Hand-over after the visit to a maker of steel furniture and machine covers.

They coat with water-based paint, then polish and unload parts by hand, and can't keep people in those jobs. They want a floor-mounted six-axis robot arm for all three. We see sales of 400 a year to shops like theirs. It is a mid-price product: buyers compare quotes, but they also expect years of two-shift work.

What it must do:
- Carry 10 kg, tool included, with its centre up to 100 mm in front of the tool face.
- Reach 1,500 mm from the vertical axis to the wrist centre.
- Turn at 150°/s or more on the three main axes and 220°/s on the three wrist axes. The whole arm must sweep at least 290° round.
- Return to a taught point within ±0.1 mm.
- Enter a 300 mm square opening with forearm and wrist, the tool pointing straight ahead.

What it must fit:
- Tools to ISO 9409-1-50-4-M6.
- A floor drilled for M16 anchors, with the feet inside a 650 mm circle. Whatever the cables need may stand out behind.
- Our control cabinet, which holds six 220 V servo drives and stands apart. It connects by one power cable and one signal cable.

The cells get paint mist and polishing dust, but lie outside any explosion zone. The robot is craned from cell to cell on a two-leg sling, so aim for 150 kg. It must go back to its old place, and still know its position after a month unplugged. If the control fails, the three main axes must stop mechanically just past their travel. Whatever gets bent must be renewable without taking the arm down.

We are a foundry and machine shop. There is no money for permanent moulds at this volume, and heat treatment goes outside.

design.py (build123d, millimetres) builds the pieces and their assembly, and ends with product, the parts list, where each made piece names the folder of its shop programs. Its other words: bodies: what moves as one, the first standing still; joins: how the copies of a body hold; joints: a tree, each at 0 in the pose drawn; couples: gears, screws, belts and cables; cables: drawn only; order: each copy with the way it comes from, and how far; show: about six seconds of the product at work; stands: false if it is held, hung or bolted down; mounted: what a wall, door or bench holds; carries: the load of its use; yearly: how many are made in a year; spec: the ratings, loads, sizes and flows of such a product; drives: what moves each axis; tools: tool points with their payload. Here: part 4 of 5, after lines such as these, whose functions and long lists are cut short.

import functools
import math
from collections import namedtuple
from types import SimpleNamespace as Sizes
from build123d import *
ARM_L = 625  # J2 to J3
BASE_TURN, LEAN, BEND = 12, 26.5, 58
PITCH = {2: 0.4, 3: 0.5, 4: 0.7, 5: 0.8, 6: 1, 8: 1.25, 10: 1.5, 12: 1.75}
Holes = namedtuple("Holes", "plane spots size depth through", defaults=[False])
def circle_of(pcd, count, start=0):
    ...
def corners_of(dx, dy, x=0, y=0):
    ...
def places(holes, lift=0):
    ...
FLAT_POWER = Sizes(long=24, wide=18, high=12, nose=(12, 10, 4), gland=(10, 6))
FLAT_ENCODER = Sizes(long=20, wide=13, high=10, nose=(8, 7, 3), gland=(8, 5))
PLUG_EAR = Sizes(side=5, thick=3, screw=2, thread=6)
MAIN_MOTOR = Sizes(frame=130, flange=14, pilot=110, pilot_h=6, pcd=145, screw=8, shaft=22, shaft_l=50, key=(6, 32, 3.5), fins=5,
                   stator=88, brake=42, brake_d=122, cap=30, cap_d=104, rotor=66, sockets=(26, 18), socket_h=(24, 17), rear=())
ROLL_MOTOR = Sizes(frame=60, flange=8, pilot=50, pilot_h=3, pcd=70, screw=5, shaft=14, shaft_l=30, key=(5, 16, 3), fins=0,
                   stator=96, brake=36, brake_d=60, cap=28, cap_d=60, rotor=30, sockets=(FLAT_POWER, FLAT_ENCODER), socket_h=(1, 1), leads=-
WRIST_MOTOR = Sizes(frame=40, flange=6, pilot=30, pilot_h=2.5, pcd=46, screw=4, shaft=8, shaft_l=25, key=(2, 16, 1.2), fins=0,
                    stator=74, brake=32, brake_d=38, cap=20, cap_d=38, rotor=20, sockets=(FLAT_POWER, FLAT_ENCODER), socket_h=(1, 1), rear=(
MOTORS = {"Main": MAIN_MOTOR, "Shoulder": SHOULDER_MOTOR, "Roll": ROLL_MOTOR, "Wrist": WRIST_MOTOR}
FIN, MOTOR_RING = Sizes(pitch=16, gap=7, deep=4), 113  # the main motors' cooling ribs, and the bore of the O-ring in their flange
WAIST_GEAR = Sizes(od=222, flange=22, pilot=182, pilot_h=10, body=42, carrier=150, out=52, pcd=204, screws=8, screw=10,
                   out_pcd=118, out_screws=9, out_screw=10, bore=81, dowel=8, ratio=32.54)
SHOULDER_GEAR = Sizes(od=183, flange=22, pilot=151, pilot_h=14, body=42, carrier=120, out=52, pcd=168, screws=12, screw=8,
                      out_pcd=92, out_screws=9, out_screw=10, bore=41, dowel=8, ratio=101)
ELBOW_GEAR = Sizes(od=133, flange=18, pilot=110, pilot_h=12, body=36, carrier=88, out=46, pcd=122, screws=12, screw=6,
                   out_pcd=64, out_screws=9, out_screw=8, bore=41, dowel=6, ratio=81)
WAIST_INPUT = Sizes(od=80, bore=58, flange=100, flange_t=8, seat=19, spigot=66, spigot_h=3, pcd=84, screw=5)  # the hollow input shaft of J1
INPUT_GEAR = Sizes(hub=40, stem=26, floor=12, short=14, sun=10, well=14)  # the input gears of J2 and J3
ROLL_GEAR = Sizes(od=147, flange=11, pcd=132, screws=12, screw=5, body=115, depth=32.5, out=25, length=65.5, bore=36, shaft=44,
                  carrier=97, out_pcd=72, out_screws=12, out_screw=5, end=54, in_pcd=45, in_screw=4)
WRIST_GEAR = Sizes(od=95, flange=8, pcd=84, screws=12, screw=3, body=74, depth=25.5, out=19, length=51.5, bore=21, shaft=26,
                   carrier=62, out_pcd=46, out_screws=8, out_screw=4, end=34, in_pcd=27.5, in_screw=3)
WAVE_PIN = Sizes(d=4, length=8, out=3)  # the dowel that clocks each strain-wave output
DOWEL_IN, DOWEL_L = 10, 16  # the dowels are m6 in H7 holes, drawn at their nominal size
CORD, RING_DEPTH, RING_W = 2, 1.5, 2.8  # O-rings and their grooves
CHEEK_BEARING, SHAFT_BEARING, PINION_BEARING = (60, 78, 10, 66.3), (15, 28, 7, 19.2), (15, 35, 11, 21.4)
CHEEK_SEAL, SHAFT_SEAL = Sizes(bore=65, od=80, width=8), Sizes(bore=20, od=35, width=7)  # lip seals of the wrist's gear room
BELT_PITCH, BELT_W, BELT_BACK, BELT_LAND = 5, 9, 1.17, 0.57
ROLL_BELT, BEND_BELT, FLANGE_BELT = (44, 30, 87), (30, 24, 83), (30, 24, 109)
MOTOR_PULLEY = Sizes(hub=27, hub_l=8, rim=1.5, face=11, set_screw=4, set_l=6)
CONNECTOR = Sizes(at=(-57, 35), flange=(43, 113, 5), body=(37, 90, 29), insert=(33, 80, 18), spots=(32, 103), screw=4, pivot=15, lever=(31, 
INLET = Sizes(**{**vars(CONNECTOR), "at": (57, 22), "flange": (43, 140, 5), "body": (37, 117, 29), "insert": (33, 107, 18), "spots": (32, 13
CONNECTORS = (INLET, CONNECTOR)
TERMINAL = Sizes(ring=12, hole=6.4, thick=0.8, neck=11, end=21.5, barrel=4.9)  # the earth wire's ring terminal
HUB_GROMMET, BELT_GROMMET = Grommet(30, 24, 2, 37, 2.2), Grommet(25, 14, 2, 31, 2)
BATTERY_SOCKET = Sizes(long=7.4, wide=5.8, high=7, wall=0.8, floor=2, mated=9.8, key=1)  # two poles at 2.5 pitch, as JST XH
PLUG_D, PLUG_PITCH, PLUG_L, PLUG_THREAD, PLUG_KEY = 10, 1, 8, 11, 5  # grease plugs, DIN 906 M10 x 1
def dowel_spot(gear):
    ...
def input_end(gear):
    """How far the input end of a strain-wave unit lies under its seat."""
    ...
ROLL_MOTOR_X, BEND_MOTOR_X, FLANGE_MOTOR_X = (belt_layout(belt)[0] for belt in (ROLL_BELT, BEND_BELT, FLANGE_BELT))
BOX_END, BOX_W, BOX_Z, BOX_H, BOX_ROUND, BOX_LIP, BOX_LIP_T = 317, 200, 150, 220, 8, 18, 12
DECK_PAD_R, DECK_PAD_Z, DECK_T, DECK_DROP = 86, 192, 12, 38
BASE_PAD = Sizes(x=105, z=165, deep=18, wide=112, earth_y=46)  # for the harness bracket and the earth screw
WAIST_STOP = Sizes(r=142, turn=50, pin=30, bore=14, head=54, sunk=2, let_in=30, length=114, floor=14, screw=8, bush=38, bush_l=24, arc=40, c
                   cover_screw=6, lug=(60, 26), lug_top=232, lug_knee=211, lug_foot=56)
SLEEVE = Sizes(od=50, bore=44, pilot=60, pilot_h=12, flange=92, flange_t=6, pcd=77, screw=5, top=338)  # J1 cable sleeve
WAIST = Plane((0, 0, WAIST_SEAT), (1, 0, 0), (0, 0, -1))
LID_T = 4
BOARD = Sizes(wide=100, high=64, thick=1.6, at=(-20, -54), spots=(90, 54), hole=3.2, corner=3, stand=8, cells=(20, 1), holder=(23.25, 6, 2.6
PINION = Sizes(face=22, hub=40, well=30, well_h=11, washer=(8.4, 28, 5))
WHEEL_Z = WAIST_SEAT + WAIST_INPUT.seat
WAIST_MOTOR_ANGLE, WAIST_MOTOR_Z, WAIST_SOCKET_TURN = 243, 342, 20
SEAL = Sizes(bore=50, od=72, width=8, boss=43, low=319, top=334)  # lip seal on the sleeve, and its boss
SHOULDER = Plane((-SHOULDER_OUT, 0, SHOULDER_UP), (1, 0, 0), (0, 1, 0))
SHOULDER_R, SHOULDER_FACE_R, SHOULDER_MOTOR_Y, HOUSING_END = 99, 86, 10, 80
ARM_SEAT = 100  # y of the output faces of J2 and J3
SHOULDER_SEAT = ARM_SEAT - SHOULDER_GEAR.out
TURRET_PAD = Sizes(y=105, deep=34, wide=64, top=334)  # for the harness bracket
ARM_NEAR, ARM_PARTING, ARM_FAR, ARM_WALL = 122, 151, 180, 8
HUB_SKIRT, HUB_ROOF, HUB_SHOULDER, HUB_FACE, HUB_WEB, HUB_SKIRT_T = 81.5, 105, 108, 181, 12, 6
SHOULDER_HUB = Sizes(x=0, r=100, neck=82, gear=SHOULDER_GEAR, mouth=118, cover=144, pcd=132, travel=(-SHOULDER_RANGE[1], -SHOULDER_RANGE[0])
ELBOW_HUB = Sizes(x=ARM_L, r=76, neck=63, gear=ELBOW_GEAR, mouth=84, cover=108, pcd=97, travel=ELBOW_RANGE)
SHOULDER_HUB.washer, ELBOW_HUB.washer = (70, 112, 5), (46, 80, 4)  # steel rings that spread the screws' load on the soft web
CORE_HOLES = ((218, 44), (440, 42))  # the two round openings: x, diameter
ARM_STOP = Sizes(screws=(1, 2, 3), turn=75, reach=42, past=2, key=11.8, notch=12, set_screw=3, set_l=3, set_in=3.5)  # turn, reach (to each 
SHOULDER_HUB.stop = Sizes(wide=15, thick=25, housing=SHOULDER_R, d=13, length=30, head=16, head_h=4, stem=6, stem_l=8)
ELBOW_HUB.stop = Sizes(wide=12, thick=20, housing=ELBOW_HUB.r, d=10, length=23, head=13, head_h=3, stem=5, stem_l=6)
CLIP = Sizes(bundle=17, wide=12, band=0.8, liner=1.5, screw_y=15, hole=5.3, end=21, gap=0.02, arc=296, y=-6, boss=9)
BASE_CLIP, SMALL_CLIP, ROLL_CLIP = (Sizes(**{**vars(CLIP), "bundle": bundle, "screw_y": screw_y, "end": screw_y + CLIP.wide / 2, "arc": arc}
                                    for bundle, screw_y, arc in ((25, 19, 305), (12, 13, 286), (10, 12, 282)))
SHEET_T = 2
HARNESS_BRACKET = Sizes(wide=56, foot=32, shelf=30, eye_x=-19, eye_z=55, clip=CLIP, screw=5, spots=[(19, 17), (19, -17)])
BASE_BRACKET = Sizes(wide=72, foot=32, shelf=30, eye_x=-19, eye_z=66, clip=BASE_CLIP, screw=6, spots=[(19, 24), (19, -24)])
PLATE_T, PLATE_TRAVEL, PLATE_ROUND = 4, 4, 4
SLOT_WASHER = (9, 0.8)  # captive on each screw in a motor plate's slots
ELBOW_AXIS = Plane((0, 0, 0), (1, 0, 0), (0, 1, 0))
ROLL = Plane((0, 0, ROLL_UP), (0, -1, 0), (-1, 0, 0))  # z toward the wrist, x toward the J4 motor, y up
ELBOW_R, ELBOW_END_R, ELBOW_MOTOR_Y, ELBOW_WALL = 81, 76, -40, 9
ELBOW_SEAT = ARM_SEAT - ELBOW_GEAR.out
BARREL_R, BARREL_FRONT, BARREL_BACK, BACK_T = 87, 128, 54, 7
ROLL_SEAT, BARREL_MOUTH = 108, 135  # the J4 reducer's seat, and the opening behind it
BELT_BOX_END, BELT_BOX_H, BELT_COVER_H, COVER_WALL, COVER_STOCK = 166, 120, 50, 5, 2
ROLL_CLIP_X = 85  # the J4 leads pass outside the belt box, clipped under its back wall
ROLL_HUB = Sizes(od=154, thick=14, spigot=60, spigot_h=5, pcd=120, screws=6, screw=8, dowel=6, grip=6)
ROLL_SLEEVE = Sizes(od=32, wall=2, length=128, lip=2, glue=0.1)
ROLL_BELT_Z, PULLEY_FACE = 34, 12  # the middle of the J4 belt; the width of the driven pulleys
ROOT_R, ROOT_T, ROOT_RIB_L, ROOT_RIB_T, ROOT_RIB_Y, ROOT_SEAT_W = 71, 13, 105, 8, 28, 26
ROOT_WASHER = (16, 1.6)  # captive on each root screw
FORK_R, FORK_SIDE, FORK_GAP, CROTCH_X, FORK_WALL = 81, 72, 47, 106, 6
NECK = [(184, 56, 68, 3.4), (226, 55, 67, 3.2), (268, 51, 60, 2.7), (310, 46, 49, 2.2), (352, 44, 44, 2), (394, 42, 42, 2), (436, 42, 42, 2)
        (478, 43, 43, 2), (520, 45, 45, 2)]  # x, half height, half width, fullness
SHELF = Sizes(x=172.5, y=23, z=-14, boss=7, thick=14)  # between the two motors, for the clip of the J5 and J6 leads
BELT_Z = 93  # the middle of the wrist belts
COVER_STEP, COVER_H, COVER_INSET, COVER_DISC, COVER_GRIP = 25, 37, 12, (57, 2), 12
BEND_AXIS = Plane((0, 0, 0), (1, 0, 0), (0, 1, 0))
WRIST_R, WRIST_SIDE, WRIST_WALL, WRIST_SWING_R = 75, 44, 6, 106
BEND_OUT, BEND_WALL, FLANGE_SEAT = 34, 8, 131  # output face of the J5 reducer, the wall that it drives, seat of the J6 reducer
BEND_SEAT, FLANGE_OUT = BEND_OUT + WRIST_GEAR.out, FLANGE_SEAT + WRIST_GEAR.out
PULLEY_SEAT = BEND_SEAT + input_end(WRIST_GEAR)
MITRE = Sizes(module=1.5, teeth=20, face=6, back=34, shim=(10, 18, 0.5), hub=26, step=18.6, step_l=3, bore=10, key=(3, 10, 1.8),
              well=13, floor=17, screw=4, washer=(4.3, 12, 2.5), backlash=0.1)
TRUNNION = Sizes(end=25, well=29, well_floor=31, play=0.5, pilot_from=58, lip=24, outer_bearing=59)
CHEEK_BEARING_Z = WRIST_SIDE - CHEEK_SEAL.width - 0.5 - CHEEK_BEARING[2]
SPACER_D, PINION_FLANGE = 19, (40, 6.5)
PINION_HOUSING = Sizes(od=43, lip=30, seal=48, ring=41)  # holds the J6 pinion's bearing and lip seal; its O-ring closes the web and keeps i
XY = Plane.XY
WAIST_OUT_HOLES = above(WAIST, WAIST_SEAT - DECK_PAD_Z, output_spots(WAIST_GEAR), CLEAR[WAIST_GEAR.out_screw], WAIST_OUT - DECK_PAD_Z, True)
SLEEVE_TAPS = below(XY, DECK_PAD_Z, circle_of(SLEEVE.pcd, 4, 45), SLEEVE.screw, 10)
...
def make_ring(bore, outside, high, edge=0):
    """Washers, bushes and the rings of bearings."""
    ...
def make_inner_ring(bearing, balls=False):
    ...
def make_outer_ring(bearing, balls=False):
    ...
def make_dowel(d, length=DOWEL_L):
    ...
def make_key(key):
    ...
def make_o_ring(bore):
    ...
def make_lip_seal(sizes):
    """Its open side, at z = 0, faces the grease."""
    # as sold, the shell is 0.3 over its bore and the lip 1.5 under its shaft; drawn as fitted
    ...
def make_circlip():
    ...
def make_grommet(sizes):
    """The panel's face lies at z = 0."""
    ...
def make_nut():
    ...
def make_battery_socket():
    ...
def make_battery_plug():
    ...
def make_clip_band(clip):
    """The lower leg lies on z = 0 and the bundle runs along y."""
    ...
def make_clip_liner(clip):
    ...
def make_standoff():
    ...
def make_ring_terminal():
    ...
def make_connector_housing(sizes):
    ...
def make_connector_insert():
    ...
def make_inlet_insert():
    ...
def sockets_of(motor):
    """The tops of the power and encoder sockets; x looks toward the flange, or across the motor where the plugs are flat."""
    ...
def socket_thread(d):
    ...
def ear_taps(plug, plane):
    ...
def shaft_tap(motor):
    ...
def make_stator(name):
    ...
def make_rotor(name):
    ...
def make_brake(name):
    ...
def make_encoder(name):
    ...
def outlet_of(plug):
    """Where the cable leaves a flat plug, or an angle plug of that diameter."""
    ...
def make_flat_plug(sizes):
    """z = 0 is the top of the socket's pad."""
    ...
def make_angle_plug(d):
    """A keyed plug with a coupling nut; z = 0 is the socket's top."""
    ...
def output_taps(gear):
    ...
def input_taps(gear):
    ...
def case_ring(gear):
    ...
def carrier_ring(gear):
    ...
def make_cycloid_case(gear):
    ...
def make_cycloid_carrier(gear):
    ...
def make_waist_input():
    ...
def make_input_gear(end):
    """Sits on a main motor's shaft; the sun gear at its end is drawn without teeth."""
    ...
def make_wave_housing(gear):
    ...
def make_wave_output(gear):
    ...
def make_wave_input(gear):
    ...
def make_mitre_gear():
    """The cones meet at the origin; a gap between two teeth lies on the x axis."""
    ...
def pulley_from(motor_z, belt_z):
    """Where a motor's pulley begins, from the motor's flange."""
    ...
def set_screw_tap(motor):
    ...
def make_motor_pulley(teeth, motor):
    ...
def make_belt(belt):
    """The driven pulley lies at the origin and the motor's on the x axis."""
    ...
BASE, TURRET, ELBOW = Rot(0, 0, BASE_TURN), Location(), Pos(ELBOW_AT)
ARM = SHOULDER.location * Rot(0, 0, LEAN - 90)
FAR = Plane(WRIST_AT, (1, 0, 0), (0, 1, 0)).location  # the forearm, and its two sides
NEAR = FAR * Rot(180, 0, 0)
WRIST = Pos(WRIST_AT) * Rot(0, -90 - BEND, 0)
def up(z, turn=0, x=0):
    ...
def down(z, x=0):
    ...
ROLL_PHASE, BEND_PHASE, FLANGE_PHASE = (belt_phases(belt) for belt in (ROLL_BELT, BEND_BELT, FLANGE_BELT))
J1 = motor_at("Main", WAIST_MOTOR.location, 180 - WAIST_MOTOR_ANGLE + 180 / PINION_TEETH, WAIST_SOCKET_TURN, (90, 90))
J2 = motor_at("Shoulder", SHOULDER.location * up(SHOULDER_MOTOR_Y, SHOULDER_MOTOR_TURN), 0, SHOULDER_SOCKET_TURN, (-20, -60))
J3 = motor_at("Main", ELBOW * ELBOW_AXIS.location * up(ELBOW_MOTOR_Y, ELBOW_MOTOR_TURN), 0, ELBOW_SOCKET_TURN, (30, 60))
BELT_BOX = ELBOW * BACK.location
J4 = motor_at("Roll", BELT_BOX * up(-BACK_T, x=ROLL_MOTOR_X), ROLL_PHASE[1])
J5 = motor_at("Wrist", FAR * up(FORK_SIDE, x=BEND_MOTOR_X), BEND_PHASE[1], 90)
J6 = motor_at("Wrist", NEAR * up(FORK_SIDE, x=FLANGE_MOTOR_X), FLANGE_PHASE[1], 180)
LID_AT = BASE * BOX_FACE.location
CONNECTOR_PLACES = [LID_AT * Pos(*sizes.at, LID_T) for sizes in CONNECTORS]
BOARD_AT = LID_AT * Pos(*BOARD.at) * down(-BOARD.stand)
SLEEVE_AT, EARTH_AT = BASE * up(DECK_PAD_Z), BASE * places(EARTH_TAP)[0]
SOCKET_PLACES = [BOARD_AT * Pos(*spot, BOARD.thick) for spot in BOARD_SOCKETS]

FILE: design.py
BUSH_PLACES = [SLEEVE_AT * down(-SLEEVE.flange_t), SLEEVE_AT * up(SLEEVE_TOP)]
STOP_PIN_AT, HATCH_PLACES = WAIST_STOP_AT.location, [ARM * hub.hatch_taps.plane.location for hub in HUBS]
WAIST_CASE, WAIST_CARRIER = WAIST.location * up(0, WAIST_CASE_TURN), BASE * WAIST.location
WHEEL_AT = up(WHEEL_Z, WAIST_MOTOR_ANGLE)
WAIST_INPUT_AT = WHEEL_AT * down(-WAIST_INPUT.seat)
SHOULDER_CASE, SHOULDER_CARRIER = SHOULDER.location * up(SHOULDER_SEAT), ARM * up(SHOULDER_SEAT)
ELBOW_CASE, ELBOW_CARRIER = ELBOW * ELBOW_AXIS.location * up(ELBOW_SEAT), ARM * up(ELBOW_SEAT, x=ARM_L)
SHOULDER_STOP_AT, ELBOW_STOP_AT = (case * up(hub.gear.flange, ARM_STOP.turn) for case, hub in zip((SHOULDER_CASE, ELBOW_CASE), HUBS))
SHOULDER_PADS, ELBOW_PADS = ([stop * holes.plane.location for holes in stem_holes(hub)] for stop, hub in zip((SHOULDER_STOP_AT, ELBOW_STOP_AT), HUBS))
PAD_SCREW_PLACES = [stop * places(taps, spigot(hub.stop.stem) + ARM_STOP.set_l - taps.depth)[0] for stop, hub in zip((SHOULDER_STOP_AT, ELBOW_STOP_AT), HUBS) for taps in stem_taps(hub)]
BRACKETS = [(BASE * BASE_BRACKET_AT.location, BASE_BRACKET), (TURRET_BRACKET_AT.location, HARNESS_BRACKET), (BELT_BOX * ELBOW_BRACKET_AT.location, HARNESS_BRACKET)]
BRACKET_CLIPS = [at * shelf_hole(sizes).plane.location for at, sizes in BRACKETS]
ROLL_CLIP_AT = ELBOW * ROLL_CLIP_TAP.plane.location
TURRET_CLIP_AT = TURRET_CLIP_TAP.plane.location * Pos(-CLIP.screw_y, 0)
CLIP_PLACES = [ARM * place * Rot(0, 0, -90) * Pos(-CLIP.screw_y, 0) for place in places(CLIP_TAPS)] + [TURRET_CLIP_AT, *BRACKET_CLIPS[1:]]
FOREARM_CLIP_AT = FAR * places(SHELF_TAP)[0] * Rot(0, 0, -90) * Pos(-SMALL_CLIP.screw_y, 0)
ROLL_CASE = ELBOW * ROLL.location * up(ROLL_SEAT)
ROLL_HUB_AT = ROLL_CASE * up(ROLL_GEAR.out)
ROLL_PULLEY_AT = BELT_BOX * up(BARREL_BACK - ROLL_INPUT_Z, ROLL_PHASE[0])
ROLL_INPUT_AT = ROLL_PULLEY_AT * down(-input_end(ROLL_GEAR))
BEND_CASE, BEND_OUTPUT = FAR * down(BEND_SEAT), WRIST * BEND_AXIS.location * down(BEND_SEAT)
BEND_SHAFT, CROSS_SHAFT = FAR * up(0, BEND_PHASE[0]), NEAR * up(0, FLANGE_PHASE[0])
PINION_SHAFT = WRIST * up(0, 270 - (FLANGE_PHASE[0] - 180 - BEND) + 180 / MITRE.teeth)  # a tooth in each of the other gear's gaps
FLANGE_CASE, TOOL_AT = WRIST * up(FLANGE_SEAT), WRIST * up(FLANGE_OUT)
BEND_INPUT_AT, FLANGE_INPUT_AT = BEND_SHAFT * down(BEND_SEAT), PINION_SHAFT * up(FLANGE_SEAT)
MOTOR_PULLEYS = [J4.shaft * up(pulley_from(BARREL_BACK + BACK_T, ROLL_BELT_Z))] + [motor.shaft * up(pulley_from(FORK_SIDE, BELT_Z)) for motor in (J5, J6)]
WAVE_DOWEL_PLACES = [output * Pos(gear.out_pcd / 2, 0, gear.out + WAVE_PIN.out - WAVE_PIN.length) for gear, output in ((ROLL_GEAR, ROLL_CASE), (WRIST_GEAR, BEND_OUTPUT), (WRIST_GEAR, FLANGE_CASE))]
CYCLOIDS = {"Waist": (WAIST_GEAR, WAIST_CASE, WAIST_CARRIER), "Shoulder": (SHOULDER_GEAR, SHOULDER_CASE, SHOULDER_CARRIER), "Elbow": (ELBOW_GEAR, ELBOW_CASE, ELBOW_CARRIER)}


def seats(frame, taps, grip):
    """Where the heads bear, over tapped holes."""
    return [frame * place for place in places(taps, grip)]


def beside_stop(spots):
    return [seat for k, seat in enumerate(spots) if k not in ARM_STOP.screws]


def plug_seats(motor):
    return [seat for plug, sizes in zip(motor.plugs, motor.sizes.sockets) for seat in seats(plug, ear_taps(sizes, XY), PLUG_EAR.thick)]


END_SCREW_GRIP, CLIP_GRIP = 1 + INPUT_GEAR.floor, 2 * CLIP.band + CLIP.gap
# All screws are ISO 4762, class 12.9, and go in with medium thread locker; those into aluminium and iron engage up to two diameters.
# The output screws of J1 and J2 are tightened to 70 N m and those of J3 to 35, on iron or steel; screws that bear on aluminium get the torque of class 8.8.
# Thread, length, seats
SCREWS = {
    "Plate screw": (5, 10, seats(BASE, LID_TAPS, LID_T)),
    "Connector screw": (4, 10, seats(LID_AT, CONNECTOR_TAPS, CONNECTOR.flange[2])),
    "Standoff screw": (3, 8, [LID_AT * Pos(*spot, LID_T) for spot in BOARD_SPOTS]),
    "Board screw": (3, 5, [BOARD_AT * Pos(*spot, BOARD.thick) for spot in corners_of(*BOARD.spots)]),
    "Earth screw": (6, 10, seats(BASE, EARTH_TAP, TERMINAL.thick)),
    "Base bracket screw": (6, 10, seats(BASE, BASE_BRACKET_TAPS, SHEET_T)),
    "Bracket clip screw": (5, 10, [seats(at, shelf_hole(sizes), CLIP_GRIP)[0] for at, sizes in BRACKETS]),
    "Sleeve screw": (5, 14, seats(BASE, SLEEVE_TAPS, SLEEVE.flange_t)),
    "Waist output screw": (10, 35, seats(BASE, WAIST_OUT_HOLES, 0)),
    "Waist case screw": (10, 40, seats(TURRET, WAIST_CASE_TAPS, WAIST_GEAR.flange)),
    "Waist stop screw": (8, 16, seats(STOP_PIN_AT, STOP_PIN_TAP, STOP_COVER.thick)),
    "Stop cover screw": (6, 16, seats(TURRET, STOP_COVER_TAPS, STOP_COVER.thick)),
    "Wheel screw": (5, 16, seats(WHEEL_AT, WHEEL_HOLES, 0)),
    "Pinion screw": (8, 25, [J1.shaft * up(PINION_FLOOR_Z + PINION.washer[2])]),
    "Waist motor screw": (8, 25, seats(TURRET, WAIST_MOTOR_TAPS, MAIN_MOTOR.flange)),
    "Turret bracket screw": (5, 8, seats(TURRET, TURRET_BRACKET_TAPS, SHEET_T)),
    "Turret clip screw": (5, 10, seats(TURRET, TURRET_CLIP_TAP, CLIP_GRIP)),
    "Shoulder case screw": (8, 35, beside_stop(seats(TURRET, SHOULDER_CASE_TAPS, SHOULDER_GEAR.flange))),
    "Shoulder stop screw": (8, 60, seats(SHOULDER_STOP_AT, stop_holes(SHOULDER_HUB), 0)),
    "Shoulder motor screw": (8, 25, seats(TURRET, SHOULDER_MOTOR_TAPS, MAIN_MOTOR.flange)),
    "Shoulder gear screw": (8, 30, seats(J2.shaft, shaft_tap(MAIN_MOTOR), END_SCREW_GRIP)),
    "Shoulder output screw": (10, 35, seats(ARM, SHOULDER_HUB.holes, SHOULDER_WASHER.thick)),
    "Shoulder cover screw": (4, 8, seats(ARM, SHOULDER_HUB.cover_taps, SHEET_T)),
    "Clip screw": (5, 10, seats(ARM, CLIP_TAPS, CLIP_GRIP)),
    "Hatch screw": (4, 8, [seat for hub in HUBS for seat in seats(ARM, hub.hatch_taps, SHEET_T)]),
    "Elbow output screw": (8, 30, seats(ARM, ELBOW_HUB.holes, ELBOW_WASHER.thick)),
    "Elbow cover screw": (4, 8, seats(ARM, ELBOW_HUB.cover_taps, SHEET_T)),
    "Elbow case screw": (6, 30, beside_stop(seats(ELBOW, ELBOW_CASE_TAPS, ELBOW_GEAR.flange))),
    "Elbow stop screw": (6, 50, seats(ELBOW_STOP_AT, stop_holes(ELBOW_HUB), 0)),
    "Elbow motor screw": (8, 30, seats(ELBOW, ELBOW_MOTOR_TAPS, MAIN_MOTOR.flange)),
    "Elbow gear screw": (8, 30, seats(J3.shaft, shaft_tap(MAIN_MOTOR), END_SCREW_GRIP)),
    "Roll case screw": (5, 20, seats(ELBOW, ROLL_CASE_TAPS, ROLL_GEAR.flange)),
    "Roll pulley screw": (4, 10, seats(ROLL_PULLEY_AT, ROLL_PULLEY.holes, 0)),
    "Roll motor screw": (5, 20, seats(BELT_BOX * up(0, x=ROLL_MOTOR_X), ROLL_MOTOR_TAPS, BACK_T + ROLL_MOTOR.flange)),
    "Roll plug screw": (2, 8, plug_seats(J4)),
    "Roll clip screw": (5, 10, seats(ELBOW, ROLL_CLIP_TAP, CLIP_GRIP)),
    "Belt cover screw": (5, 45, seats(BELT_BOX, BELT_COVER_SEATS, -BELT_COVER_SEATS.depth)),
    "Elbow bracket screw": (5, 10, seats(BELT_BOX, ELBOW_BRACKET_TAPS, SHEET_T)),
    "Roll output screw": (5, 12, seats(ROLL_HUB_AT, ROLL_HUB_HOLES, 0)),
    "Root screw": (8, 30, seats(ROLL_HUB_AT, ROLL_HUB_TAPS, ROOT_T)),
    "Forearm clip screw": (5, 10, seats(FAR, SHELF_TAP, CLIP_GRIP)),
    "Bend seat screw": (5, 16, seats(FAR, CARTRIDGE_HOLES, 0)),
    "Bend case screw": (3, 14, seats(FAR, BEND_CASE_TAPS, WRIST_GEAR.flange)),
    "Bend output screw": (4, 12, seats(WRIST, BEND_OUT_HOLES, 0)),
    "Bend pulley screw": (3, 10, seats(BEND_SHAFT * up(PULLEY_SEAT), WRIST_PULLEY.holes, 0)),
    "Trunnion screw": (5, 16, seats(NEAR, CARTRIDGE_HOLES, 0)),
    "Cross pulley screw": (3, 12, seats(CROSS_SHAFT * up(PULLEY_SEAT), WRIST_PULLEY.holes, 0)),
    "Mitre screw": (4, 12, [shaft * down(MITRE.floor - MITRE.washer[2]) for shaft in (CROSS_SHAFT, PINION_SHAFT)]),
    "Pinion shaft screw": (3, 10, seats(FLANGE_INPUT_AT, input_taps(WRIST_GEAR), PINION_FLANGE[1])),
    "Flange case screw": (3, 14, seats(WRIST, FLANGE_CASE_TAPS, WRIST_GEAR.flange)),
    "Flange screw": (4, 16, seats(TOOL_AT, TOOL_HOLES, 0)),
    "Bend motor screw": (4, 10, seats(J5.at, WRIST_MOTOR_TAPS, WRIST_MOTOR.flange)),
    "Flange motor screw": (4, 10, seats(J6.at, WRIST_MOTOR_TAPS, WRIST_MOTOR.flange)),
    "Bend plug screw": (2, 8, plug_seats(J5)),
    "Flange plug screw": (2, 8, plug_seats(J6)),
    "Far plate screw": (4, 12, seats(FAR, PLATE_TAPS[0], PLATE_T)),
    "Near plate screw": (4, 12, seats(FAR, PLATE_TAPS[1], PLATE_T)),
    "Far cover screw": (4, 20, seats(FAR, COVER_TAPS[0], COVER_GRIP)),
    "Near cover screw": (4, 20, seats(FAR, COVER_TAPS[1], COVER_GRIP)),
}
WASHERS = {"Root screw": ROOT_WASHER, "Far plate screw": SLOT_WASHER, "Near plate screw": SLOT_WASHER}


def screws(name):
    size, length, spots = SCREWS[name]
    screw = make_washer_screw(size, length, WASHERS[name]) if name in WASHERS else make_cap_screw(size, length)
    return [seat * screw for seat in spots]


def set_screw_at(pulley, motor):
    return pulley * places(set_screw_tap(motor), (motor.shaft - MOTOR_PULLEY.hub) / 2 + MOTOR_PULLEY.set_l)[0]


# Each gear room has a grease inlet and an outlet. The wrist's takes 0.4 l of semi-fluid grease, NLGI 00, in its 0.65 l; 40 K of warming then gives 0.2 bar, and its
# three lip seals bear 0.35. The J5 and J6 reducers are bedded in liquid gasket.
PORTS = ((TURRET, TURRET_PORTS), (ELBOW, ELBOW_PORTS), (ARM, [hub.port for hub in HUBS]), (BASE, [BASE_PORT]), (WRIST, WRIST_PORTS))
PLUG_PLACES = [frame * place for frame, ports in PORTS for port in ports for place in places(port, -0.5)]
SET_SCREW_PLACES = [set_screw_at(pulley, motor.sizes) for pulley, motor in zip(MOTOR_PULLEYS, (J4, J5, J6))]
NUT_PLACES = [seat * down(-CLIP_GRIP - SHEET_T) for seat in SCREWS["Bracket clip screw"][2]]
HUB_EYES, BELT_EYE = [ARM * up(HUB_FACE + SHEET_T, x=hub.x) for hub in HUBS], BELT_BOX * up(BELT_COVER_H)


# ---- The harness. A way is a list of (body, point, heading); a cable lies beside it at a spot of the bundle. ----
def way(body, frame, *rows):
    plane = Plane(frame)
    return [(body, plane.from_local_coords(point), (plane.from_local_coords(heading) - plane.origin).normalized()) for point, heading in rows]


def beside(rows, spot, across):
    """The spot keeps its side of the way without twisting; across is its x at the start."""
    spot, laid = Vector(spot), []
    for (body, point, heading), before in zip(rows, rows[:1] + rows):
        across -= (heading + before[2]) * (across.dot(heading) / (1 + heading.dot(before[2])))
        across = (across - heading * across.dot(heading)).normalized()
        laid.append((body, point + across * spot.X + heading.cross(across) * spot.Y, heading))
    return laid


def through_clip(body, at, clip, spot, sense):
    """A cable lies at its spot in a clip, and runs with the clip's y axis or against it."""
    return way(body, at, *[((spot[0], side * sense * clip.wide / 2, clip_middle(clip) + spot[1]), Y * sense) for side in (-1, 1)])


def into(body, motor, k):
    """The end of a cable, in a motor's power plug (0) or encoder plug (1)."""
    return way(body, motor.plugs[k] * outlet_of(motor.sizes.sockets[k]).location, ((0, 0, 0), (0, 0, -1)))


X, Y, Z = Vector(1, 0, 0), Vector(0, 1, 0), Vector(0, 0, 1)
BASE_ACROSS = Y.rotate(Axis.Z, BASE_TURN)
BASE_EYE_Z, TURRET_EYE_Z = BASE_PAD.z - BASE_BRACKET.eye_z, TURRET_PAD.top + HARNESS_BRACKET.eye_z
SLEEVE_LOW, HUB_BEND, OVER_BELT_COVER = DECK_PAD_Z - SLEEVE.flange_t, HUB_FACE + SHEET_T - ARM_PARTING, BELT_COVER_H + BELT_GROMMET.flange
# A loop under the deck spreads the twist of J1
BASE_WAY = (through_clip("base", BRACKET_CLIPS[0], BASE_CLIP, (0, 0), -1)
            + way("base", BASE, ((10, -35, 93), (-0.7, -0.7, 0)), ((-60, -68, 90), -X), ((-122, -8, 90), Y), ((-66, 46, 96), (1, -0.1, 0.2)), ((-12, 13, 134), (0.5, -0.5, 0.7)),
                  ((0, 0, SLEEVE_LOW), Z), ((0, 0, SLEEVE.top), Z)))
ARM_WAY = (way("turret", TURRET, ((0, TURRET_EYE_Z - SLEEVE.top, TURRET_EYE_Z), Y)) + through_clip("turret", BRACKET_CLIPS[1], CLIP, (0, 0), 1)
           + way("turret", TURRET, ((-60, 252, 425), (-0.75, 0.5, 0.4)), ((-165, 268, 508), (-0.75, -0.45, 0.5)))
           + way("upper arm", ARM, ((0, 0, HUB_FACE + 22), -Z), ((0, 0, HUB_FACE + SHEET_T), -Z), ((HUB_BEND, 0, ARM_PARTING), X), *[((x, CLIP.y, ARM_PARTING), X) for x, d in CORE_HOLES],
                 ((ARM_L - HUB_BEND, 0, ARM_PARTING), X), ((ARM_L, 0, HUB_FACE + SHEET_T), Z), ((ARM_L, 0, HUB_FACE + 15), Z))
           + way("elbow", ELBOW, ((18, 262, 70), (0.28, 0, 1)), ((46, 200, 168), (0.1, -0.95, 0.3))) + through_clip("elbow", BRACKET_CLIPS[2], CLIP, (0, 0), -1))
ROLL_WAY = (way("elbow", BELT_BOX, ((0, 0, OVER_BELT_COVER), -Z))
            + way("forearm", ROLL_HUB_AT, ((0, 0, ROLL_HUB_TOP + ROLL_SLEEVE.lip - ROLL_SLEEVE.length), Z), ((0, 0, ROLL_HUB_TOP + ROLL_SLEEVE.lip), Z))
            + way("forearm", FAR, ((NECK[4][0], 0, 0), -X), ((NECK[1][0], SHELF.y + SMALL_CLIP.screw_y, SHELF.z + clip_middle(SMALL_CLIP)), -X))
            + through_clip("forearm", FOREARM_CLIP_AT, SMALL_CLIP, (0, 0), -1))
ROUND_BELT_BOX = way("elbow", BELT_BOX, ((35, 35, 100), (0.8, 0.55, -0.2)), ((ROLL_CLIP_X - 2, 68, 40), (0.1, 0.05, -1))) + through_clip("elbow", ROLL_CLIP_AT, ROLL_CLIP, (0, 0), 1)
POWER_D, ELBOW_POWER_D, ENCODER_D, LEAD_D, TAIL_D = 9, 7, 6, 5.5, 3  # power of J1 and J2, of J3; encoders of J1 and J2; all other leads; an encoder's battery tail
BUNDLE = [(0, 0), *circle_of(12.7, 7, 90)]  # J3 power in the middle, the seven thinner cables round it
WAIST_BUNDLE = Sizes(arm=(0, -4.45), power=(4.7, 7.45), encoder=(10.05, 2.2))  # the arm's bundle, and the leads of J2; those of J1 lie opposite
ROLL_BUNDLE = corners_of(LEAD_D, LEAD_D)
LOOP_R, LOOP_PITCH = 33, 10  # the bends in the connector box, and from lead to lead
LOOP_SLOTS = ((4, 2, 5, 1, 0, 3), (4, 0, 1, 2, 3, 5))  # where the leads of J1 to J6 lie, in two rows of three, behind the power and the signal connector


def cable(d, *parts):
    return {"d": d, "finish": "black rubber", "through": [[body, list(point), list(heading)] for part in parts for body, point, heading in part]}


def from_connector(k, x, y):
    return way("base", CONNECTOR_PLACES[k], ((x, y, -CONNECTOR.insert[2]), -Z))


def service_loop(axis, k):
    """From the power (0) or signal (1) connector, with slack enough to lift the plate off and change the cells."""
    r, x, y, z = LOOP_R, BOX_END + LID_T - CONNECTOR.insert[2], CONNECTORS[k].at[0], BOX_Z + CONNECTORS[k].at[1] - LOOP_R / 2
    loop = way("base", BASE, ((x, y, z), -X), ((x - r, y, z + r), Z), ((x - 2 * r, 0.9 * y, z + 2 * r), (-1, -y / 300, 0)), ((x - 3 * r, 0.6 * y, z + r), (0, -y / 150, -1)),
               ((x - 3.2 * r, 0.25 * y, BASE_EYE_Z + r / 3), (-1, -y / 200, -1)))
    column, row = divmod(LOOP_SLOTS[k][axis - 1], 2)
    return beside(loop, (LOOP_PITCH * (column - 1), LOOP_PITCH * (row - 0.5)), BASE_ACROSS)


def battery_pair(axis, lead):
    """Two cores run from a plug of their own on the battery board into an encoder's lead, under a shrunk boot, and on inside its sheath to the encoder."""
    body, fork, heading = service_loop(axis, 1)[1]
    socket = SOCKET_PLACES[LOOP_SLOTS[1][axis - 1]]
    return cable(TAIL_D, way(body, socket, ((0, 0, BATTERY_SOCKET.mated), Z)), [(body, fork + BASE_ACROSS * 5 - Z * LOOP_R, heading)], lead["through"][1:])


def through_base(spot):
    return beside(BASE_WAY[::-1], spot, BASE_ACROSS)[::-1]


def motor_cable(axis, k, *tail):
    """Through the base and the waist to the clip on the turret's leg."""
    side, (x, y) = (-1, 1)[axis - 1], (WAIST_BUNDLE.power, WAIST_BUNDLE.encoder)[k]
    out = beside(BASE_WAY[-1:] + way("turret", TURRET, ((-38, 12, 380), (-0.93, 0.3, 0.2))), (side * x, y), BASE_ACROSS)[1:]
    clip = through_clip("turret", TURRET_CLIP_AT, CLIP, (0, -side * ENCODER_D) if k else (side * POWER_D / 2, 0), 1)
    return cable((POWER_D, ENCODER_D)[k], service_loop(axis, k), through_base((side * x, y)), out, clip, way("turret", TURRET, *tail), into("turret", (J1, J2)[axis - 1], k))


def arm_cable(axis, k, place, *tail):
    """On from the waist through the upper arm to the bracket on the elbow."""
    rows = through_base(Vector(WAIST_BUNDLE.arm) + Vector(BUNDLE[place])) + beside(BASE_WAY[-1:] + ARM_WAY, BUNDLE[place], BASE_ACROSS)[1:]
    return cable(LEAD_D if place else ELBOW_POWER_D, service_loop(axis, k), rows, *tail)


def wrist_cable(axis, k, place, spot, *tail):
    """On through J4 to the clip between the wrist motors, and round to the back of its motor."""
    return arm_cable(axis, k, place, beside(ROLL_WAY, ROLL_BUNDLE[spot], Y), way("forearm", FAR, *tail), into("forearm", (J5, J6)[axis - 5], k))


def harness():
    leads = [
        motor_cable(1, 0, ((-45, 4, 468), (0.88, -0.47, 0)), ((12, -44, 455), (0.4, -0.9, -0.25)), ((20, -100, 443), (-0.05, -1, -0.05)), ((-9, -187, 448), (-0.42, -0.9, 0.08))),
        motor_cable(1, 1, ((-42, 10, 480), (0.8, -0.55, 0.2)), ((8, -52, 482), (0.3, -0.95, 0)), ((12, -100, 481), (-0.1, -1, 0)), ((-14, -164, 483), (-0.55, -0.83, 0.05))),
        motor_cable(2, 0, ((-77, 22, 480), (0, -0.3, 0.95)), ((-100, -14, 545), (-0.3, -0.35, 0.9))),
        motor_cable(2, 1, ((-84, 2, 485), (-0.05, -0.65, 0.75)), ((-96, -55, 530), (-0.25, -0.8, 0.5))),
        arm_cable(3, 0, 0, way("elbow", ELBOW, ((36, 14, 132), (-0.3, -0.2, -0.93)), ((56, 4, 68), (0.72, -0.1, -0.68)), ((82, -14, -34), (-0.4, -0.15, -0.9))), into("elbow", J3, 0)),
        arm_cable(3, 1, 6, way("elbow", ELBOW, ((38, 7, 132), (-0.3, -0.2, -0.93)), ((55, -4, 67), (0.72, -0.15, -0.68)), ((92, -90, -30), (-0.25, -0.6, -0.75))), into("elbow", J3, 1)),
        arm_cable(4, 0, 7, beside(ROUND_BELT_BOX, (0, LEAD_D / 2), Z), way("elbow", BELT_BOX, ((85, 42, -98), (0, -0.2, -1))), into("elbow", J4, 0)),
        arm_cable(4, 1, 1, beside(ROUND_BELT_BOX, (0, -LEAD_D / 2), Z), way("elbow", BELT_BOX, ((86, 47, -128), (0, -0.2, -1))), into("elbow", J4, 1)),
        wrist_cable(5, 0, 2, 1, ((136, 46, -34), (-0.15, -0.05, -1))),
        wrist_cable(5, 1, 3, 2, ((143, 39, -33), (0.05, 0.1, -1))),
        wrist_cable(6, 0, 5, 0, ((138, 38, 20), (-0.25, -0.2, 1)), ((156, 24, 57), (0.8, -0.55, 0.3))),
        wrist_cable(6, 1, 4, 3, ((143, 34, 16), (-0.25, -0.05, 1)), ((161, 18, 53), (0.4, -0.9, 0.35))),
    ]
    earth = cable(3.5, from_connector(0, 0, 42), way("base", BASE, ((272, 74, 185), -Z), ((262, 66, 110), (-0.3, -0.15, -1)), ((205, 52, 85), (-1, -0.15, 0.2)), ((154, 46, 135), (-0.45, 0, 0.9))),
                  way("base", EARTH_AT, ((TERMINAL.end, 0, TERMINAL.barrel / 2), -X)))
    return [*leads, *[battery_pair(axis, lead) for axis, lead in enumerate(leads[1::2], 1)], earth]

if __name__ == "__main__":
    clip_band, clip_liner, wrist_pulley, motor_plate = make_clip_band(CLIP), make_clip_liner(CLIP), make_wrist_pulley(), make_motor_plate()
    wrist_motor_pulley, harness_bracket = make_motor_pulley(BEND_BELT[1], WRIST_MOTOR), make_harness_bracket()
    shoulder_pad, elbow_pad, flat_power, flat_encoder = make_stop_pad(), make_elbow_stop_pad(), make_flat_plug(FLAT_POWER), make_flat_plug(FLAT_ENCODER)
    shaft_bearings = [up(MITRE.back), up(TRUNNION.outer_bearing)]
    battery_socket, battery_plug, sleeve_bush, stop_hatch, clip_nut = make_battery_socket(), make_battery_plug(), make_sleeve_bush(), make_stop_hatch(), make_nut()
    assembly = Compound(children=[
        # the base
        BASE * make_base(),  # Base-1
        LID_AT * make_connector_plate(),  # Connector plate-1
        *screws("Plate screw"),  # Plate screw
        CONNECTOR_PLACES[0] * make_connector_housing(INLET),  # Power inlet housing-1
        CONNECTOR_PLACES[0] * make_inlet_insert(),  # Power inlet insert-1
        CONNECTOR_PLACES[1] * make_connector_housing(CONNECTOR),  # Connector housing-1
        CONNECTOR_PLACES[1] * make_connector_insert(),  # Connector insert-1
        *screws("Connector screw"),  # Connector screw
        BOARD_AT * make_battery_board(),  # Battery board-1
        *[place * battery_socket for place in SOCKET_PLACES],  # Battery socket
        *[place * battery_plug for place in SOCKET_PLACES],  # Battery plug
        *[LID_AT * Pos(*spot, -BOARD.stand) * make_standoff() for spot in BOARD_SPOTS],  # Standoff
        *screws("Standoff screw"),  # Standoff screw
        *screws("Board screw"),  # Board screw
        EARTH_AT * make_ring_terminal(),  # Earth terminal-1
        *screws("Earth screw"),  # Earth screw
        BASE * BASE_BRACKET_AT.location * make_base_bracket(),  # Base bracket-1
        BRACKET_CLIPS[0] * make_clip_band(BASE_CLIP),  # Base clip band-1
        BRACKET_CLIPS[0] * make_clip_liner(BASE_CLIP),  # Base clip liner-1
        *screws("Bracket clip screw"),  # Bracket clip screw
        *[place * clip_nut for place in NUT_PLACES],  # Clip nut
        *screws("Base bracket screw"),  # Base bracket screw
        SLEEVE_AT * make_waist_sleeve(),  # Waist sleeve-1
        *[place * sleeve_bush for place in BUSH_PLACES],  # Sleeve bush
        SLEEVE_AT * up(SLEEVE.pilot_h / 2) * make_o_ring(2 * SLEEVE_GROOVE[0]),  # Sleeve O-ring-1
        *screws("Sleeve screw"),  # Sleeve screw
        # J1
        WAIST_CARRIER * make_cycloid_carrier(WAIST_GEAR),  # Waist reducer carrier-1
        WAIST_CASE * make_cycloid_case(WAIST_GEAR),  # Waist reducer case-1
        WAIST_INPUT_AT * make_waist_input(),  # Waist reducer input-1
        WAIST_CARRIER * up(WAIST_GEAR.out - RING_DEPTH / 2) * make_o_ring(carrier_ring(WAIST_GEAR)),  # Waist carrier O-ring-1
        WAIST_CASE * up(-WAIST_GEAR.pilot_h / 2) * make_o_ring(case_ring(WAIST_GEAR)),  # Waist case O-ring-1
        *[carrier * Pos(*dowel_spot(gear)[0], gear.out - DOWEL_IN) * make_dowel(gear.dowel) for gear, case, carrier in (CYCLOIDS["Waist"], CYCLOIDS["Shoulder"])],  # Large dowel
        *screws("Waist output screw"),  # Waist output screw
        *screws("Waist case screw"),  # Waist case screw
        WHEEL_AT * make_waist_wheel(),  # Waist wheel-1
        *screws("Wheel screw"),  # Wheel screw
        TURRET * make_turret(),  # Turret-1
        up(SEAL.top - SEAL.width) * make_lip_seal(SEAL),  # Sleeve seal-1
        STOP_PIN_AT * make_waist_stop_sleeve(),  # Waist stop sleeve-1
        STOP_PIN_AT * up(1 - WAIST_STOP.length) * make_ring(WAIST_STOP.pin, WAIST_STOP.bush, WAIST_STOP.bush_l),  # Waist stop bush-1
        *screws("Waist stop screw"),  # Waist stop screw
        STOP_PIN_AT * make_stop_cover(),  # Stop cover-1
        *screws("Stop cover screw"),  # Stop cover screw
        *[place * make_headless_screw(PLUG_D, PLUG_L, PLUG_KEY) for place in PLUG_PLACES],  # Grease plug
        *[motor.at * make_stator("Main") for motor in (J1, J3)],  # Main motor stator
        *[motor.shaft * make_rotor("Main") for motor in (J1, J3)],  # Main motor rotor
        *[motor.back * make_brake("Main") for motor in (J1, J3)],  # Main motor brake
        *[motor.back * make_encoder("Main") for motor in (J1, J3)],  # Main motor encoder
        *[motor.at * up(-RING_DEPTH / 2) * make_o_ring(MOTOR_RING) for motor in (J1, J2, J3)],  # Motor O-ring
        *[motor.key * make_key(MAIN_MOTOR.key) for motor in (J1, J2, J3)],  # Main key
        *[motor.plugs[0] * make_angle_plug(MAIN_MOTOR.sockets[0]) for motor in (J1, J2, J3)],  # Power plug
        *[motor.plugs[1] * make_angle_plug(MAIN_MOTOR.sockets[1]) for motor in (J1, J2, J3)],  # Encoder plug
        J1.shaft * make_waist_pinion(),  # Waist pinion-1
        J1.shaft * up(PINION_FLOOR_Z) * make_ring(*PINION.washer),  # Pinion washer-1
        *screws("Pinion screw"),  # Pinion screw
        *screws("Waist motor screw"),  # Waist motor screw
        *[place * harness_bracket for place, sizes in BRACKETS[1:]],  # Harness bracket
        *screws("Turret bracket screw"),  # Turret bracket screw
        *screws("Turret clip screw"),  # Turret clip screw
        # J2
        J2.at * make_stator("Shoulder"),  # Shoulder motor stator-1
        J2.shaft * make_rotor("Shoulder"),  # Shoulder motor rotor-1
        J2.back * make_brake("Shoulder"),  # Shoulder motor brake-1
        J2.back * make_encoder("Shoulder"),  # Shoulder motor encoder-1
        *screws("Shoulder motor screw"),  # Shoulder motor screw
        SHOULDER_CASE * make_cycloid_case(SHOULDER_GEAR),  # Shoulder reducer case-1
        SHOULDER_CARRIER * make_cycloid_carrier(SHOULDER_GEAR),  # Shoulder reducer carrier-1
        J2.shaft * make_input_gear(ARM_SEAT - INPUT_GEAR.short - SHOULDER_MOTOR_Y),  # Shoulder reducer input-1
        SHOULDER_CASE * up(-SHOULDER_GEAR.pilot_h / 2) * make_o_ring(case_ring(SHOULDER_GEAR)),  # Shoulder case O-ring-1
        *[ARM * up(ARM_SEAT - RING_DEPTH / 2, x=hub.x) * make_o_ring(carrier_ring(hub.gear)) for hub in HUBS],  # Carrier O-ring
        *screws("Shoulder case screw"),  # Shoulder case screw
        *screws("Shoulder gear screw"),  # Shoulder gear screw
        SHOULDER_STOP_AT * make_shoulder_stop(),  # Shoulder stop-1
        *[place * shoulder_pad for place in SHOULDER_PADS],  # Stop pad
        *[place * make_headless_screw(ARM_STOP.set_screw, ARM_STOP.set_l, 1.5) for place in PAD_SCREW_PLACES],  # Pad set screw
        *screws("Shoulder stop screw"),  # Shoulder stop screw
        # the upper arm
        ARM * make_upper_arm(),  # Upper arm-1
        ARM * up(ARM_SEAT + HUB_WEB) * make_shoulder_washer(),  # Shoulder washer-1
        *screws("Shoulder output screw"),  # Shoulder output screw
        ARM * up(HUB_FACE) * make_shoulder_cover(),  # Shoulder cover-1
        *screws("Shoulder cover screw"),  # Shoulder cover screw
        *[place * clip_band for place in CLIP_PLACES],  # Clip band
        *[place * clip_liner for place in CLIP_PLACES],  # Clip liner
        *screws("Clip screw"),  # Clip screw
        *[place * stop_hatch for place in HATCH_PLACES],  # Stop hatch
        *screws("Hatch screw"),  # Hatch screw
        ARM * up(ARM_SEAT + HUB_WEB, x=ARM_L) * make_elbow_washer(),  # Elbow washer-1
        *screws("Elbow output screw"),  # Elbow output screw
        ARM * up(HUB_FACE, x=ARM_L) * make_elbow_cover(),  # Elbow cover-1
        *screws("Elbow cover screw"),  # Elbow cover screw
        *[eye * make_grommet(HUB_GROMMET) for eye in HUB_EYES],  # Hub grommet
        # J3
        ELBOW * make_elbow_housing(),  # Elbow housing-1
        ELBOW_CASE * make_cycloid_case(ELBOW_GEAR),  # Elbow reducer case-1
        ELBOW_CARRIER * make_cycloid_carrier(ELBOW_GEAR),  # Elbow reducer carrier-1
        J3.shaft * make_input_gear(ARM_SEAT - INPUT_GEAR.short - ELBOW_MOTOR_Y),  # Elbow reducer input-1
        ELBOW_CASE * up(-ELBOW_GEAR.pilot_h / 2) * make_o_ring(case_ring(ELBOW_GEAR)),  # Elbow case O-ring-1
        ELBOW_CARRIER * Pos(*dowel_spot(ELBOW_GEAR)[0], ELBOW_GEAR.out - DOWEL_IN) * make_dowel(ELBOW_GEAR.dowel),  # Small dowel-1
        *screws("Elbow case screw"),  # Elbow case screw
        *screws("Elbow gear screw"),  # Elbow gear screw
        *screws("Elbow motor screw"),  # Elbow motor screw
        ELBOW_STOP_AT * make_elbow_stop(),  # Elbow stop-1
        *[place * elbow_pad for place in ELBOW_PADS],  # Elbow stop pad
        *screws("Elbow stop screw"),  # Elbow stop screw
        # J4
        ROLL_CASE * make_wave_housing(ROLL_GEAR),  # Roll reducer housing-1
        ROLL_CASE * make_wave_output(ROLL_GEAR),  # Roll reducer output-1
        ROLL_INPUT_AT * make_wave_input(ROLL_GEAR),  # Roll reducer input-1
        *[place * make_dowel(WAVE_PIN.d, WAVE_PIN.length) for place in WAVE_DOWEL_PLACES],  # Output dowel
        *screws("Roll case screw"),  # Roll case screw
        ROLL_PULLEY_AT * make_roll_pulley(),  # Roll pulley-1
        *screws("Roll pulley screw"),  # Roll pulley screw
        J4.at * make_stator("Roll"),  # Roll motor stator-1
        J4.shaft * make_rotor("Roll"),  # Roll motor rotor-1
        J4.back * make_brake("Roll"),  # Roll motor brake-1
        J4.back * make_encoder("Roll"),  # Roll motor encoder-1
        J4.key * make_key(ROLL_MOTOR.key),  # Roll key-1
        *[motor.plugs[0] * flat_power for motor in (J4, J5, J6)],  # Small power plug
        *[motor.plugs[1] * flat_encoder for motor in (J4, J5, J6)],  # Small encoder plug
        *screws("Roll plug screw"),  # Roll plug screw
        ROLL_CLIP_AT * make_clip_band(ROLL_CLIP),  # Roll clip band-1
        ROLL_CLIP_AT * make_clip_liner(ROLL_CLIP),  # Roll clip liner-1
        *screws("Roll clip screw"),  # Roll clip screw
        BELT_BOX * up(0, x=ROLL_MOTOR_X) * make_nut_plate(),  # Nut plate-1
        *screws("Roll motor screw"),  # Roll motor screw
        MOTOR_PULLEYS[0] * make_motor_pulley(ROLL_BELT[1], ROLL_MOTOR),  # Roll motor pulley-1
        *[place * make_headless_screw(MOTOR_PULLEY.set_screw, MOTOR_PULLEY.set_l, 2) for place in SET_SCREW_PLACES],  # Set screw
        BELT_BOX * up(BARREL_BACK - ROLL_BELT_Z) * make_belt(ROLL_BELT),  # Roll belt-1
        BELT_BOX * make_belt_cover(),  # Belt cover-1
        BELT_EYE * make_grommet(BELT_GROMMET),  # Belt cover grommet-1
        *screws("Belt cover screw"),  # Belt cover screw
        *screws("Elbow bracket screw"),  # Elbow bracket screw
        # the forearm
        ROLL_HUB_AT * make_roll_hub(),  # Roll hub-1
        ROLL_HUB_AT * up(ROLL_HUB_TOP + ROLL_SLEEVE.lip) * make_roll_sleeve(),  # Roll sleeve-1
        ROLL_HUB_AT * places(ROLL_HUB_DOWEL, -DOWEL_IN)[0] * make_dowel(ROLL_HUB.dowel),  # Small dowel-2
        *screws("Roll output screw"),  # Roll output screw
        FAR * make_forearm(),  # Forearm-1
        *screws("Root screw"),  # Root screw
        FOREARM_CLIP_AT * make_clip_band(SMALL_CLIP),  # Forearm clip band-1
        FOREARM_CLIP_AT * make_clip_liner(SMALL_CLIP),  # Forearm clip liner-1
        *screws("Forearm clip screw"),  # Forearm clip screw
        *[motor.at * make_stator("Wrist") for motor in (J5, J6)],  # Wrist motor stator
        *[motor.shaft * make_rotor("Wrist") for motor in (J5, J6)],  # Wrist motor rotor
        *[motor.back * make_brake("Wrist") for motor in (J5, J6)],  # Wrist motor brake
        *[motor.back * make_encoder("Wrist") for motor in (J5, J6)],  # Wrist motor encoder
        *[motor.key * make_key(WRIST_MOTOR.key) for motor in (J5, J6)],  # Wrist key
        *[motor.at * motor_plate for motor in (J5, J6)],  # Motor plate
        *[place * wrist_motor_pulley for place in MOTOR_PULLEYS[1:]],  # Wrist motor pulley
        *screws("Bend motor screw"),  # Bend motor screw
        *screws("Flange motor screw"),  # Flange motor screw
        *screws("Bend plug screw"),  # Bend plug screw
        *screws("Flange plug screw"),  # Flange plug screw
        *screws("Far plate screw"),  # Far plate screw
        *screws("Near plate screw"),  # Near plate screw
        *[shaft * up(PULLEY_SEAT) * wrist_pulley for shaft in (BEND_SHAFT, CROSS_SHAFT)],  # Wrist pulley
        *screws("Bend pulley screw"),  # Bend pulley screw
        *screws("Cross pulley screw"),  # Cross pulley screw
        FAR * up(BELT_Z) * make_belt(BEND_BELT),  # Bend belt-1
        NEAR * up(BELT_Z) * make_belt(FLANGE_BELT),  # Flange belt-1
        *[side * up(FORK_SIDE) * make_wrist_cover() for side in (FAR, NEAR)],  # Wrist cover
        *screws("Far cover screw"),  # Far cover screw
        *screws("Near cover screw"),  # Near cover screw
        # J5
        FAR * make_bend_seat(),  # Bend seat-1
        *screws("Bend seat screw"),  # Bend seat screw
        BEND_CASE * make_wave_housing(WRIST_GEAR),  # Bend reducer housing-1
        BEND_OUTPUT * make_wave_output(WRIST_GEAR),  # Bend reducer output-1
        BEND_INPUT_AT * make_wave_input(WRIST_GEAR),  # Bend reducer input-1
        *screws("Bend case screw"),  # Bend case screw
        *screws("Bend output screw"),  # Bend output screw
        WRIST * make_wrist_body(),  # Wrist body-1
        NEAR * make_trunnion(),  # Trunnion-1
        *screws("Trunnion screw"),  # Trunnion screw
        NEAR * up(CHEEK_BEARING_Z) * make_inner_ring(CHEEK_BEARING, balls=True),  # Cheek bearing inner ring-1
        NEAR * up(CHEEK_BEARING_Z) * make_outer_ring(CHEEK_BEARING, balls=True),  # Cheek bearing outer ring-1
        NEAR * up(WRIST_SIDE - CHEEK_SEAL.width) * make_lip_seal(CHEEK_SEAL),  # Cheek seal-1
        # J6
        CROSS_SHAFT * make_cross_shaft(),  # Cross shaft-1
        *[NEAR * place * make_inner_ring(SHAFT_BEARING) for place in shaft_bearings],  # Shaft bearing inner ring
        *[NEAR * place * make_outer_ring(SHAFT_BEARING) for place in shaft_bearings],  # Shaft bearing outer ring
        NEAR * make_bearing_spacer(),  # Bearing spacer-1
        NEAR * up(CIRCLIP_Z) * make_circlip(),  # Circlip-1
        *[place * make_lip_seal(SHAFT_SEAL) for place in (NEAR * up(SHAFT_SEAL_Z), WRIST * up(PINION_HOUSING.seal))],  # Shaft seal
        *[shaft * make_mitre_gear() for shaft in (CROSS_SHAFT, PINION_SHAFT)],  # Mitre gear
        *[shaft * down(MITRE.back) * make_ring(*MITRE.shim) for shaft in (CROSS_SHAFT, PINION_SHAFT)],  # Mitre shim
        *[shaft * STUB_KEY.location * make_key(MITRE.key) for shaft in (CROSS_SHAFT, PINION_SHAFT)],  # Mitre key
        *[shaft * down(MITRE.floor) * make_ring(*MITRE.washer) for shaft in (CROSS_SHAFT, PINION_SHAFT)],  # Mitre washer
        *screws("Mitre screw"),  # Mitre screw
        PINION_SHAFT * make_pinion_shaft(),  # Pinion shaft-1
        WRIST * make_pinion_housing(),  # Pinion housing-1
        WRIST * up(PINION_HOUSING.ring) * make_o_ring(2 * PINION_GROOVE[0]),  # Pinion O-ring-1
        WRIST * up(MITRE.back) * make_inner_ring(PINION_BEARING, balls=True),  # Pinion bearing inner ring-1
        WRIST * up(MITRE.back) * make_outer_ring(PINION_BEARING, balls=True),  # Pinion bearing outer ring-1
        *screws("Pinion shaft screw"),  # Pinion shaft screw
        FLANGE_CASE * make_wave_housing(WRIST_GEAR),  # Flange reducer housing-1
        FLANGE_CASE * make_wave_output(WRIST_GEAR),  # Flange reducer output-1
        FLANGE_INPUT_AT * make_wave_input(WRIST_GEAR),  # Flange reducer input-1
        *screws("Flange case screw"),  # Flange case screw
        TOOL_AT * make_tool_flange(),  # Tool flange-1
        *screws("Flange screw"),  # Flange screw
    ])


# ---- The product ----
ORANGE, BLACK = "#f26a0a paint", "#1c1d20 paint"


def made(name, material, finish):
    return {name: {"folder": name.lower().replace(" ", "_"), "material": material, "finish": finish}}


def bought(name, sold_as, material, finish, grams, **more):
    return {name: {"bought": sold_as, "material": material, "finish": finish, "grams": grams, **more}}


def standard(name, sold_as):
    return {name: {"bought": sold_as}}


def threads(*sets, male=False, pitch=None):
    return [{"male": male, "d": holes.size, "pitch": pitch or PITCH[holes.size], "from": list(a.position), "to": list(b.position)}
            for holes in sets for a, b in zip(places(holes), places(holes, -holes.depth))]


def coupling(plane, d, male):
    """The thread of a socket or of its plug's nut."""
    return threads(Holes(plane, [(0, 0)], d, socket_thread(d)), male=male, pitch=1 if d < 20 else 1.5)


def servo(kind, rating, grams):
    motor = MOTORS[kind]
    oil_seal = "shaft oil seal, " * bool(motor.fins)  # the main motors' faces close the reducers' grease rooms; the seal is part of the motor
    sold_as = f"AC servo motor {motor.frame} frame, {rating}, 220 V, with {oil_seal}24 V brake and absolute encoder"
    power, encoder = (coupling(top, socket, True) if motor.fins else threads(ear_taps(socket, top)) for top, socket in zip(sockets_of(motor), motor.sockets))
    return {**bought(f"{kind} motor stator", sold_as, "electrical steel", BLACK, grams[0]),
            **bought(f"{kind} motor rotor", sold_as, "alloy steel", "bright steel", grams[1], threads=threads(shaft_tap(motor)) * bool(motor.fins)),
            **bought(f"{kind} motor brake", sold_as, "alloy steel", BLACK, grams[2], threads=[] if motor.rear else power),
            **bought(f"{kind} motor encoder", sold_as, "aluminium", BLACK, grams[3], threads=encoder + power if motor.rear else encoder)}


def cycloid(axis, size, grams, input_threads=()):
    gear = CYCLOIDS[axis][0]
    sold_as = f"two-stage cycloidal reducer, size {size}, {gear.ratio} to 1, with main bearings and output seal"
    return {**bought(f"{axis} reducer case", sold_as, "alloy steel", "grey steel", grams[0]),
            **bought(f"{axis} reducer carrier", sold_as, "alloy steel", "bright steel", grams[1], threads=threads(output_taps(gear))),
            **bought(f"{axis} reducer input", sold_as, "alloy steel", "bright steel", grams[2], threads=threads(*input_threads)),
            **standard(f"{axis} case O-ring", f"ORING {case_ring(gear):g}x{CORD}")}


def strain_wave(axis, gear, size, ratio, torque, grams):
    sold_as = f"hollow-shaft strain wave reducer with piloted output, size {size}, {ratio} to 1, {torque} N m, bore {gear.bore}"
    return {**bought(f"{axis} reducer housing", sold_as, "alloy steel", "grey steel", grams[0]),
            **bought(f"{axis} reducer output", sold_as, "bearing steel", "bright steel", grams[1], threads=threads(output_taps(gear))),
            **bought(f"{axis} reducer input", sold_as, "alloy steel", "bright steel", grams[2], threads=threads(input_taps(gear)))}


def timing_belt(name, belt):
    return bought(name, f"timing belt round-tooth 5 mm, {BELT_W} wide, endless, {belt[2] * BELT_PITCH} long, {belt[2]} teeth", "rubber", "black rubber", round(0.153 * belt[2]), flexible=True)


def grommet(name, sizes, grams):
    return bought(name, f"split rubber grommet for a {sizes.hole} mm hole, {sizes.hole} x {sizes.bore}, {sizes.panel} mm panel", "rubber", "black rubber", grams, flexible=True)


def parallel_key(name, key, grams):
    return bought(name, f"parallel key DIN6885 A {key[0]} x {key[0]} x {key[1]}, steel C45", "steel C45", "bright steel", grams)


def angle_plug(name, d, rating, grams):
    return bought(name, f"keyed angle plug with coupling nut and cable clamp, shell {d}, {rating}", "aluminium", BLACK, grams, threads=coupling(XY, d, False))


def flat_plug(name, sizes, rating, grams):
    return bought(name, f"keyed flat servo plug {sizes.long} x {sizes.wide} with cable clamp, for two M{PLUG_EAR.screw} screws, {rating}", "PBT-GF30", "black plastic", grams)


def lip_seal(name, sizes, grams):
    return bought(name, f"rotary shaft seal {sizes.bore} x {sizes.od} x {sizes.width}, type A, nbr", "rubber", "black rubber", grams)


def p_clip(name, clip, band, liner):
    sold_as = f"P-clip {clip.bundle} mm, band {clip.wide} wide, rubber-lined steel, M5"
    return {**bought(f"{name} band", sold_as, "zinc steel", "zinc steel", band, flexible=True), **bought(f"{name} liner", sold_as, "rubber", "black rubber", liner, flexible=True)}


def timing_pulley(name, teeth, motor, grams):
    return bought(name, f"timing pulley HTD 5M, {teeth} teeth, {BELT_W} mm belt, bore {motor.shaft}, keyway", "aluminium", "aluminium", grams, threads=threads(set_screw_tap(motor)))


def washer_screw(name, grams):
    size, length, spots = SCREWS[name]
    return bought(name, f"socket cap screw M{size} x {length} with a captive washer, ISO 10644", "alloy steel", "blackened steel", grams,
                  threads=threads(Holes(XY, [(0, 0)], size, length - WASHERS[name][1]), male=True))


CONNECTOR_NAME = "rectangular bulkhead connector, size 16, one lever, 40 crimp sockets, 10 A 250 V"
INLET_NAME = "modular rectangular bulkhead connector, size 24, one lever, 9 crimp pins 40 A 690 V, 36 crimp pins 10 A 250 V, and earth"
CHEEK_NAME, PINION_NAME = "deep groove ball bearing 61812, 60 x 78 x 10, open", "deep groove ball bearing 6202, 15 x 35 x 11, open"
BATTERY_NAME = "keyed wire-to-board connector, 2 poles, 2.5 pitch, 3 A, header with its crimp plug"
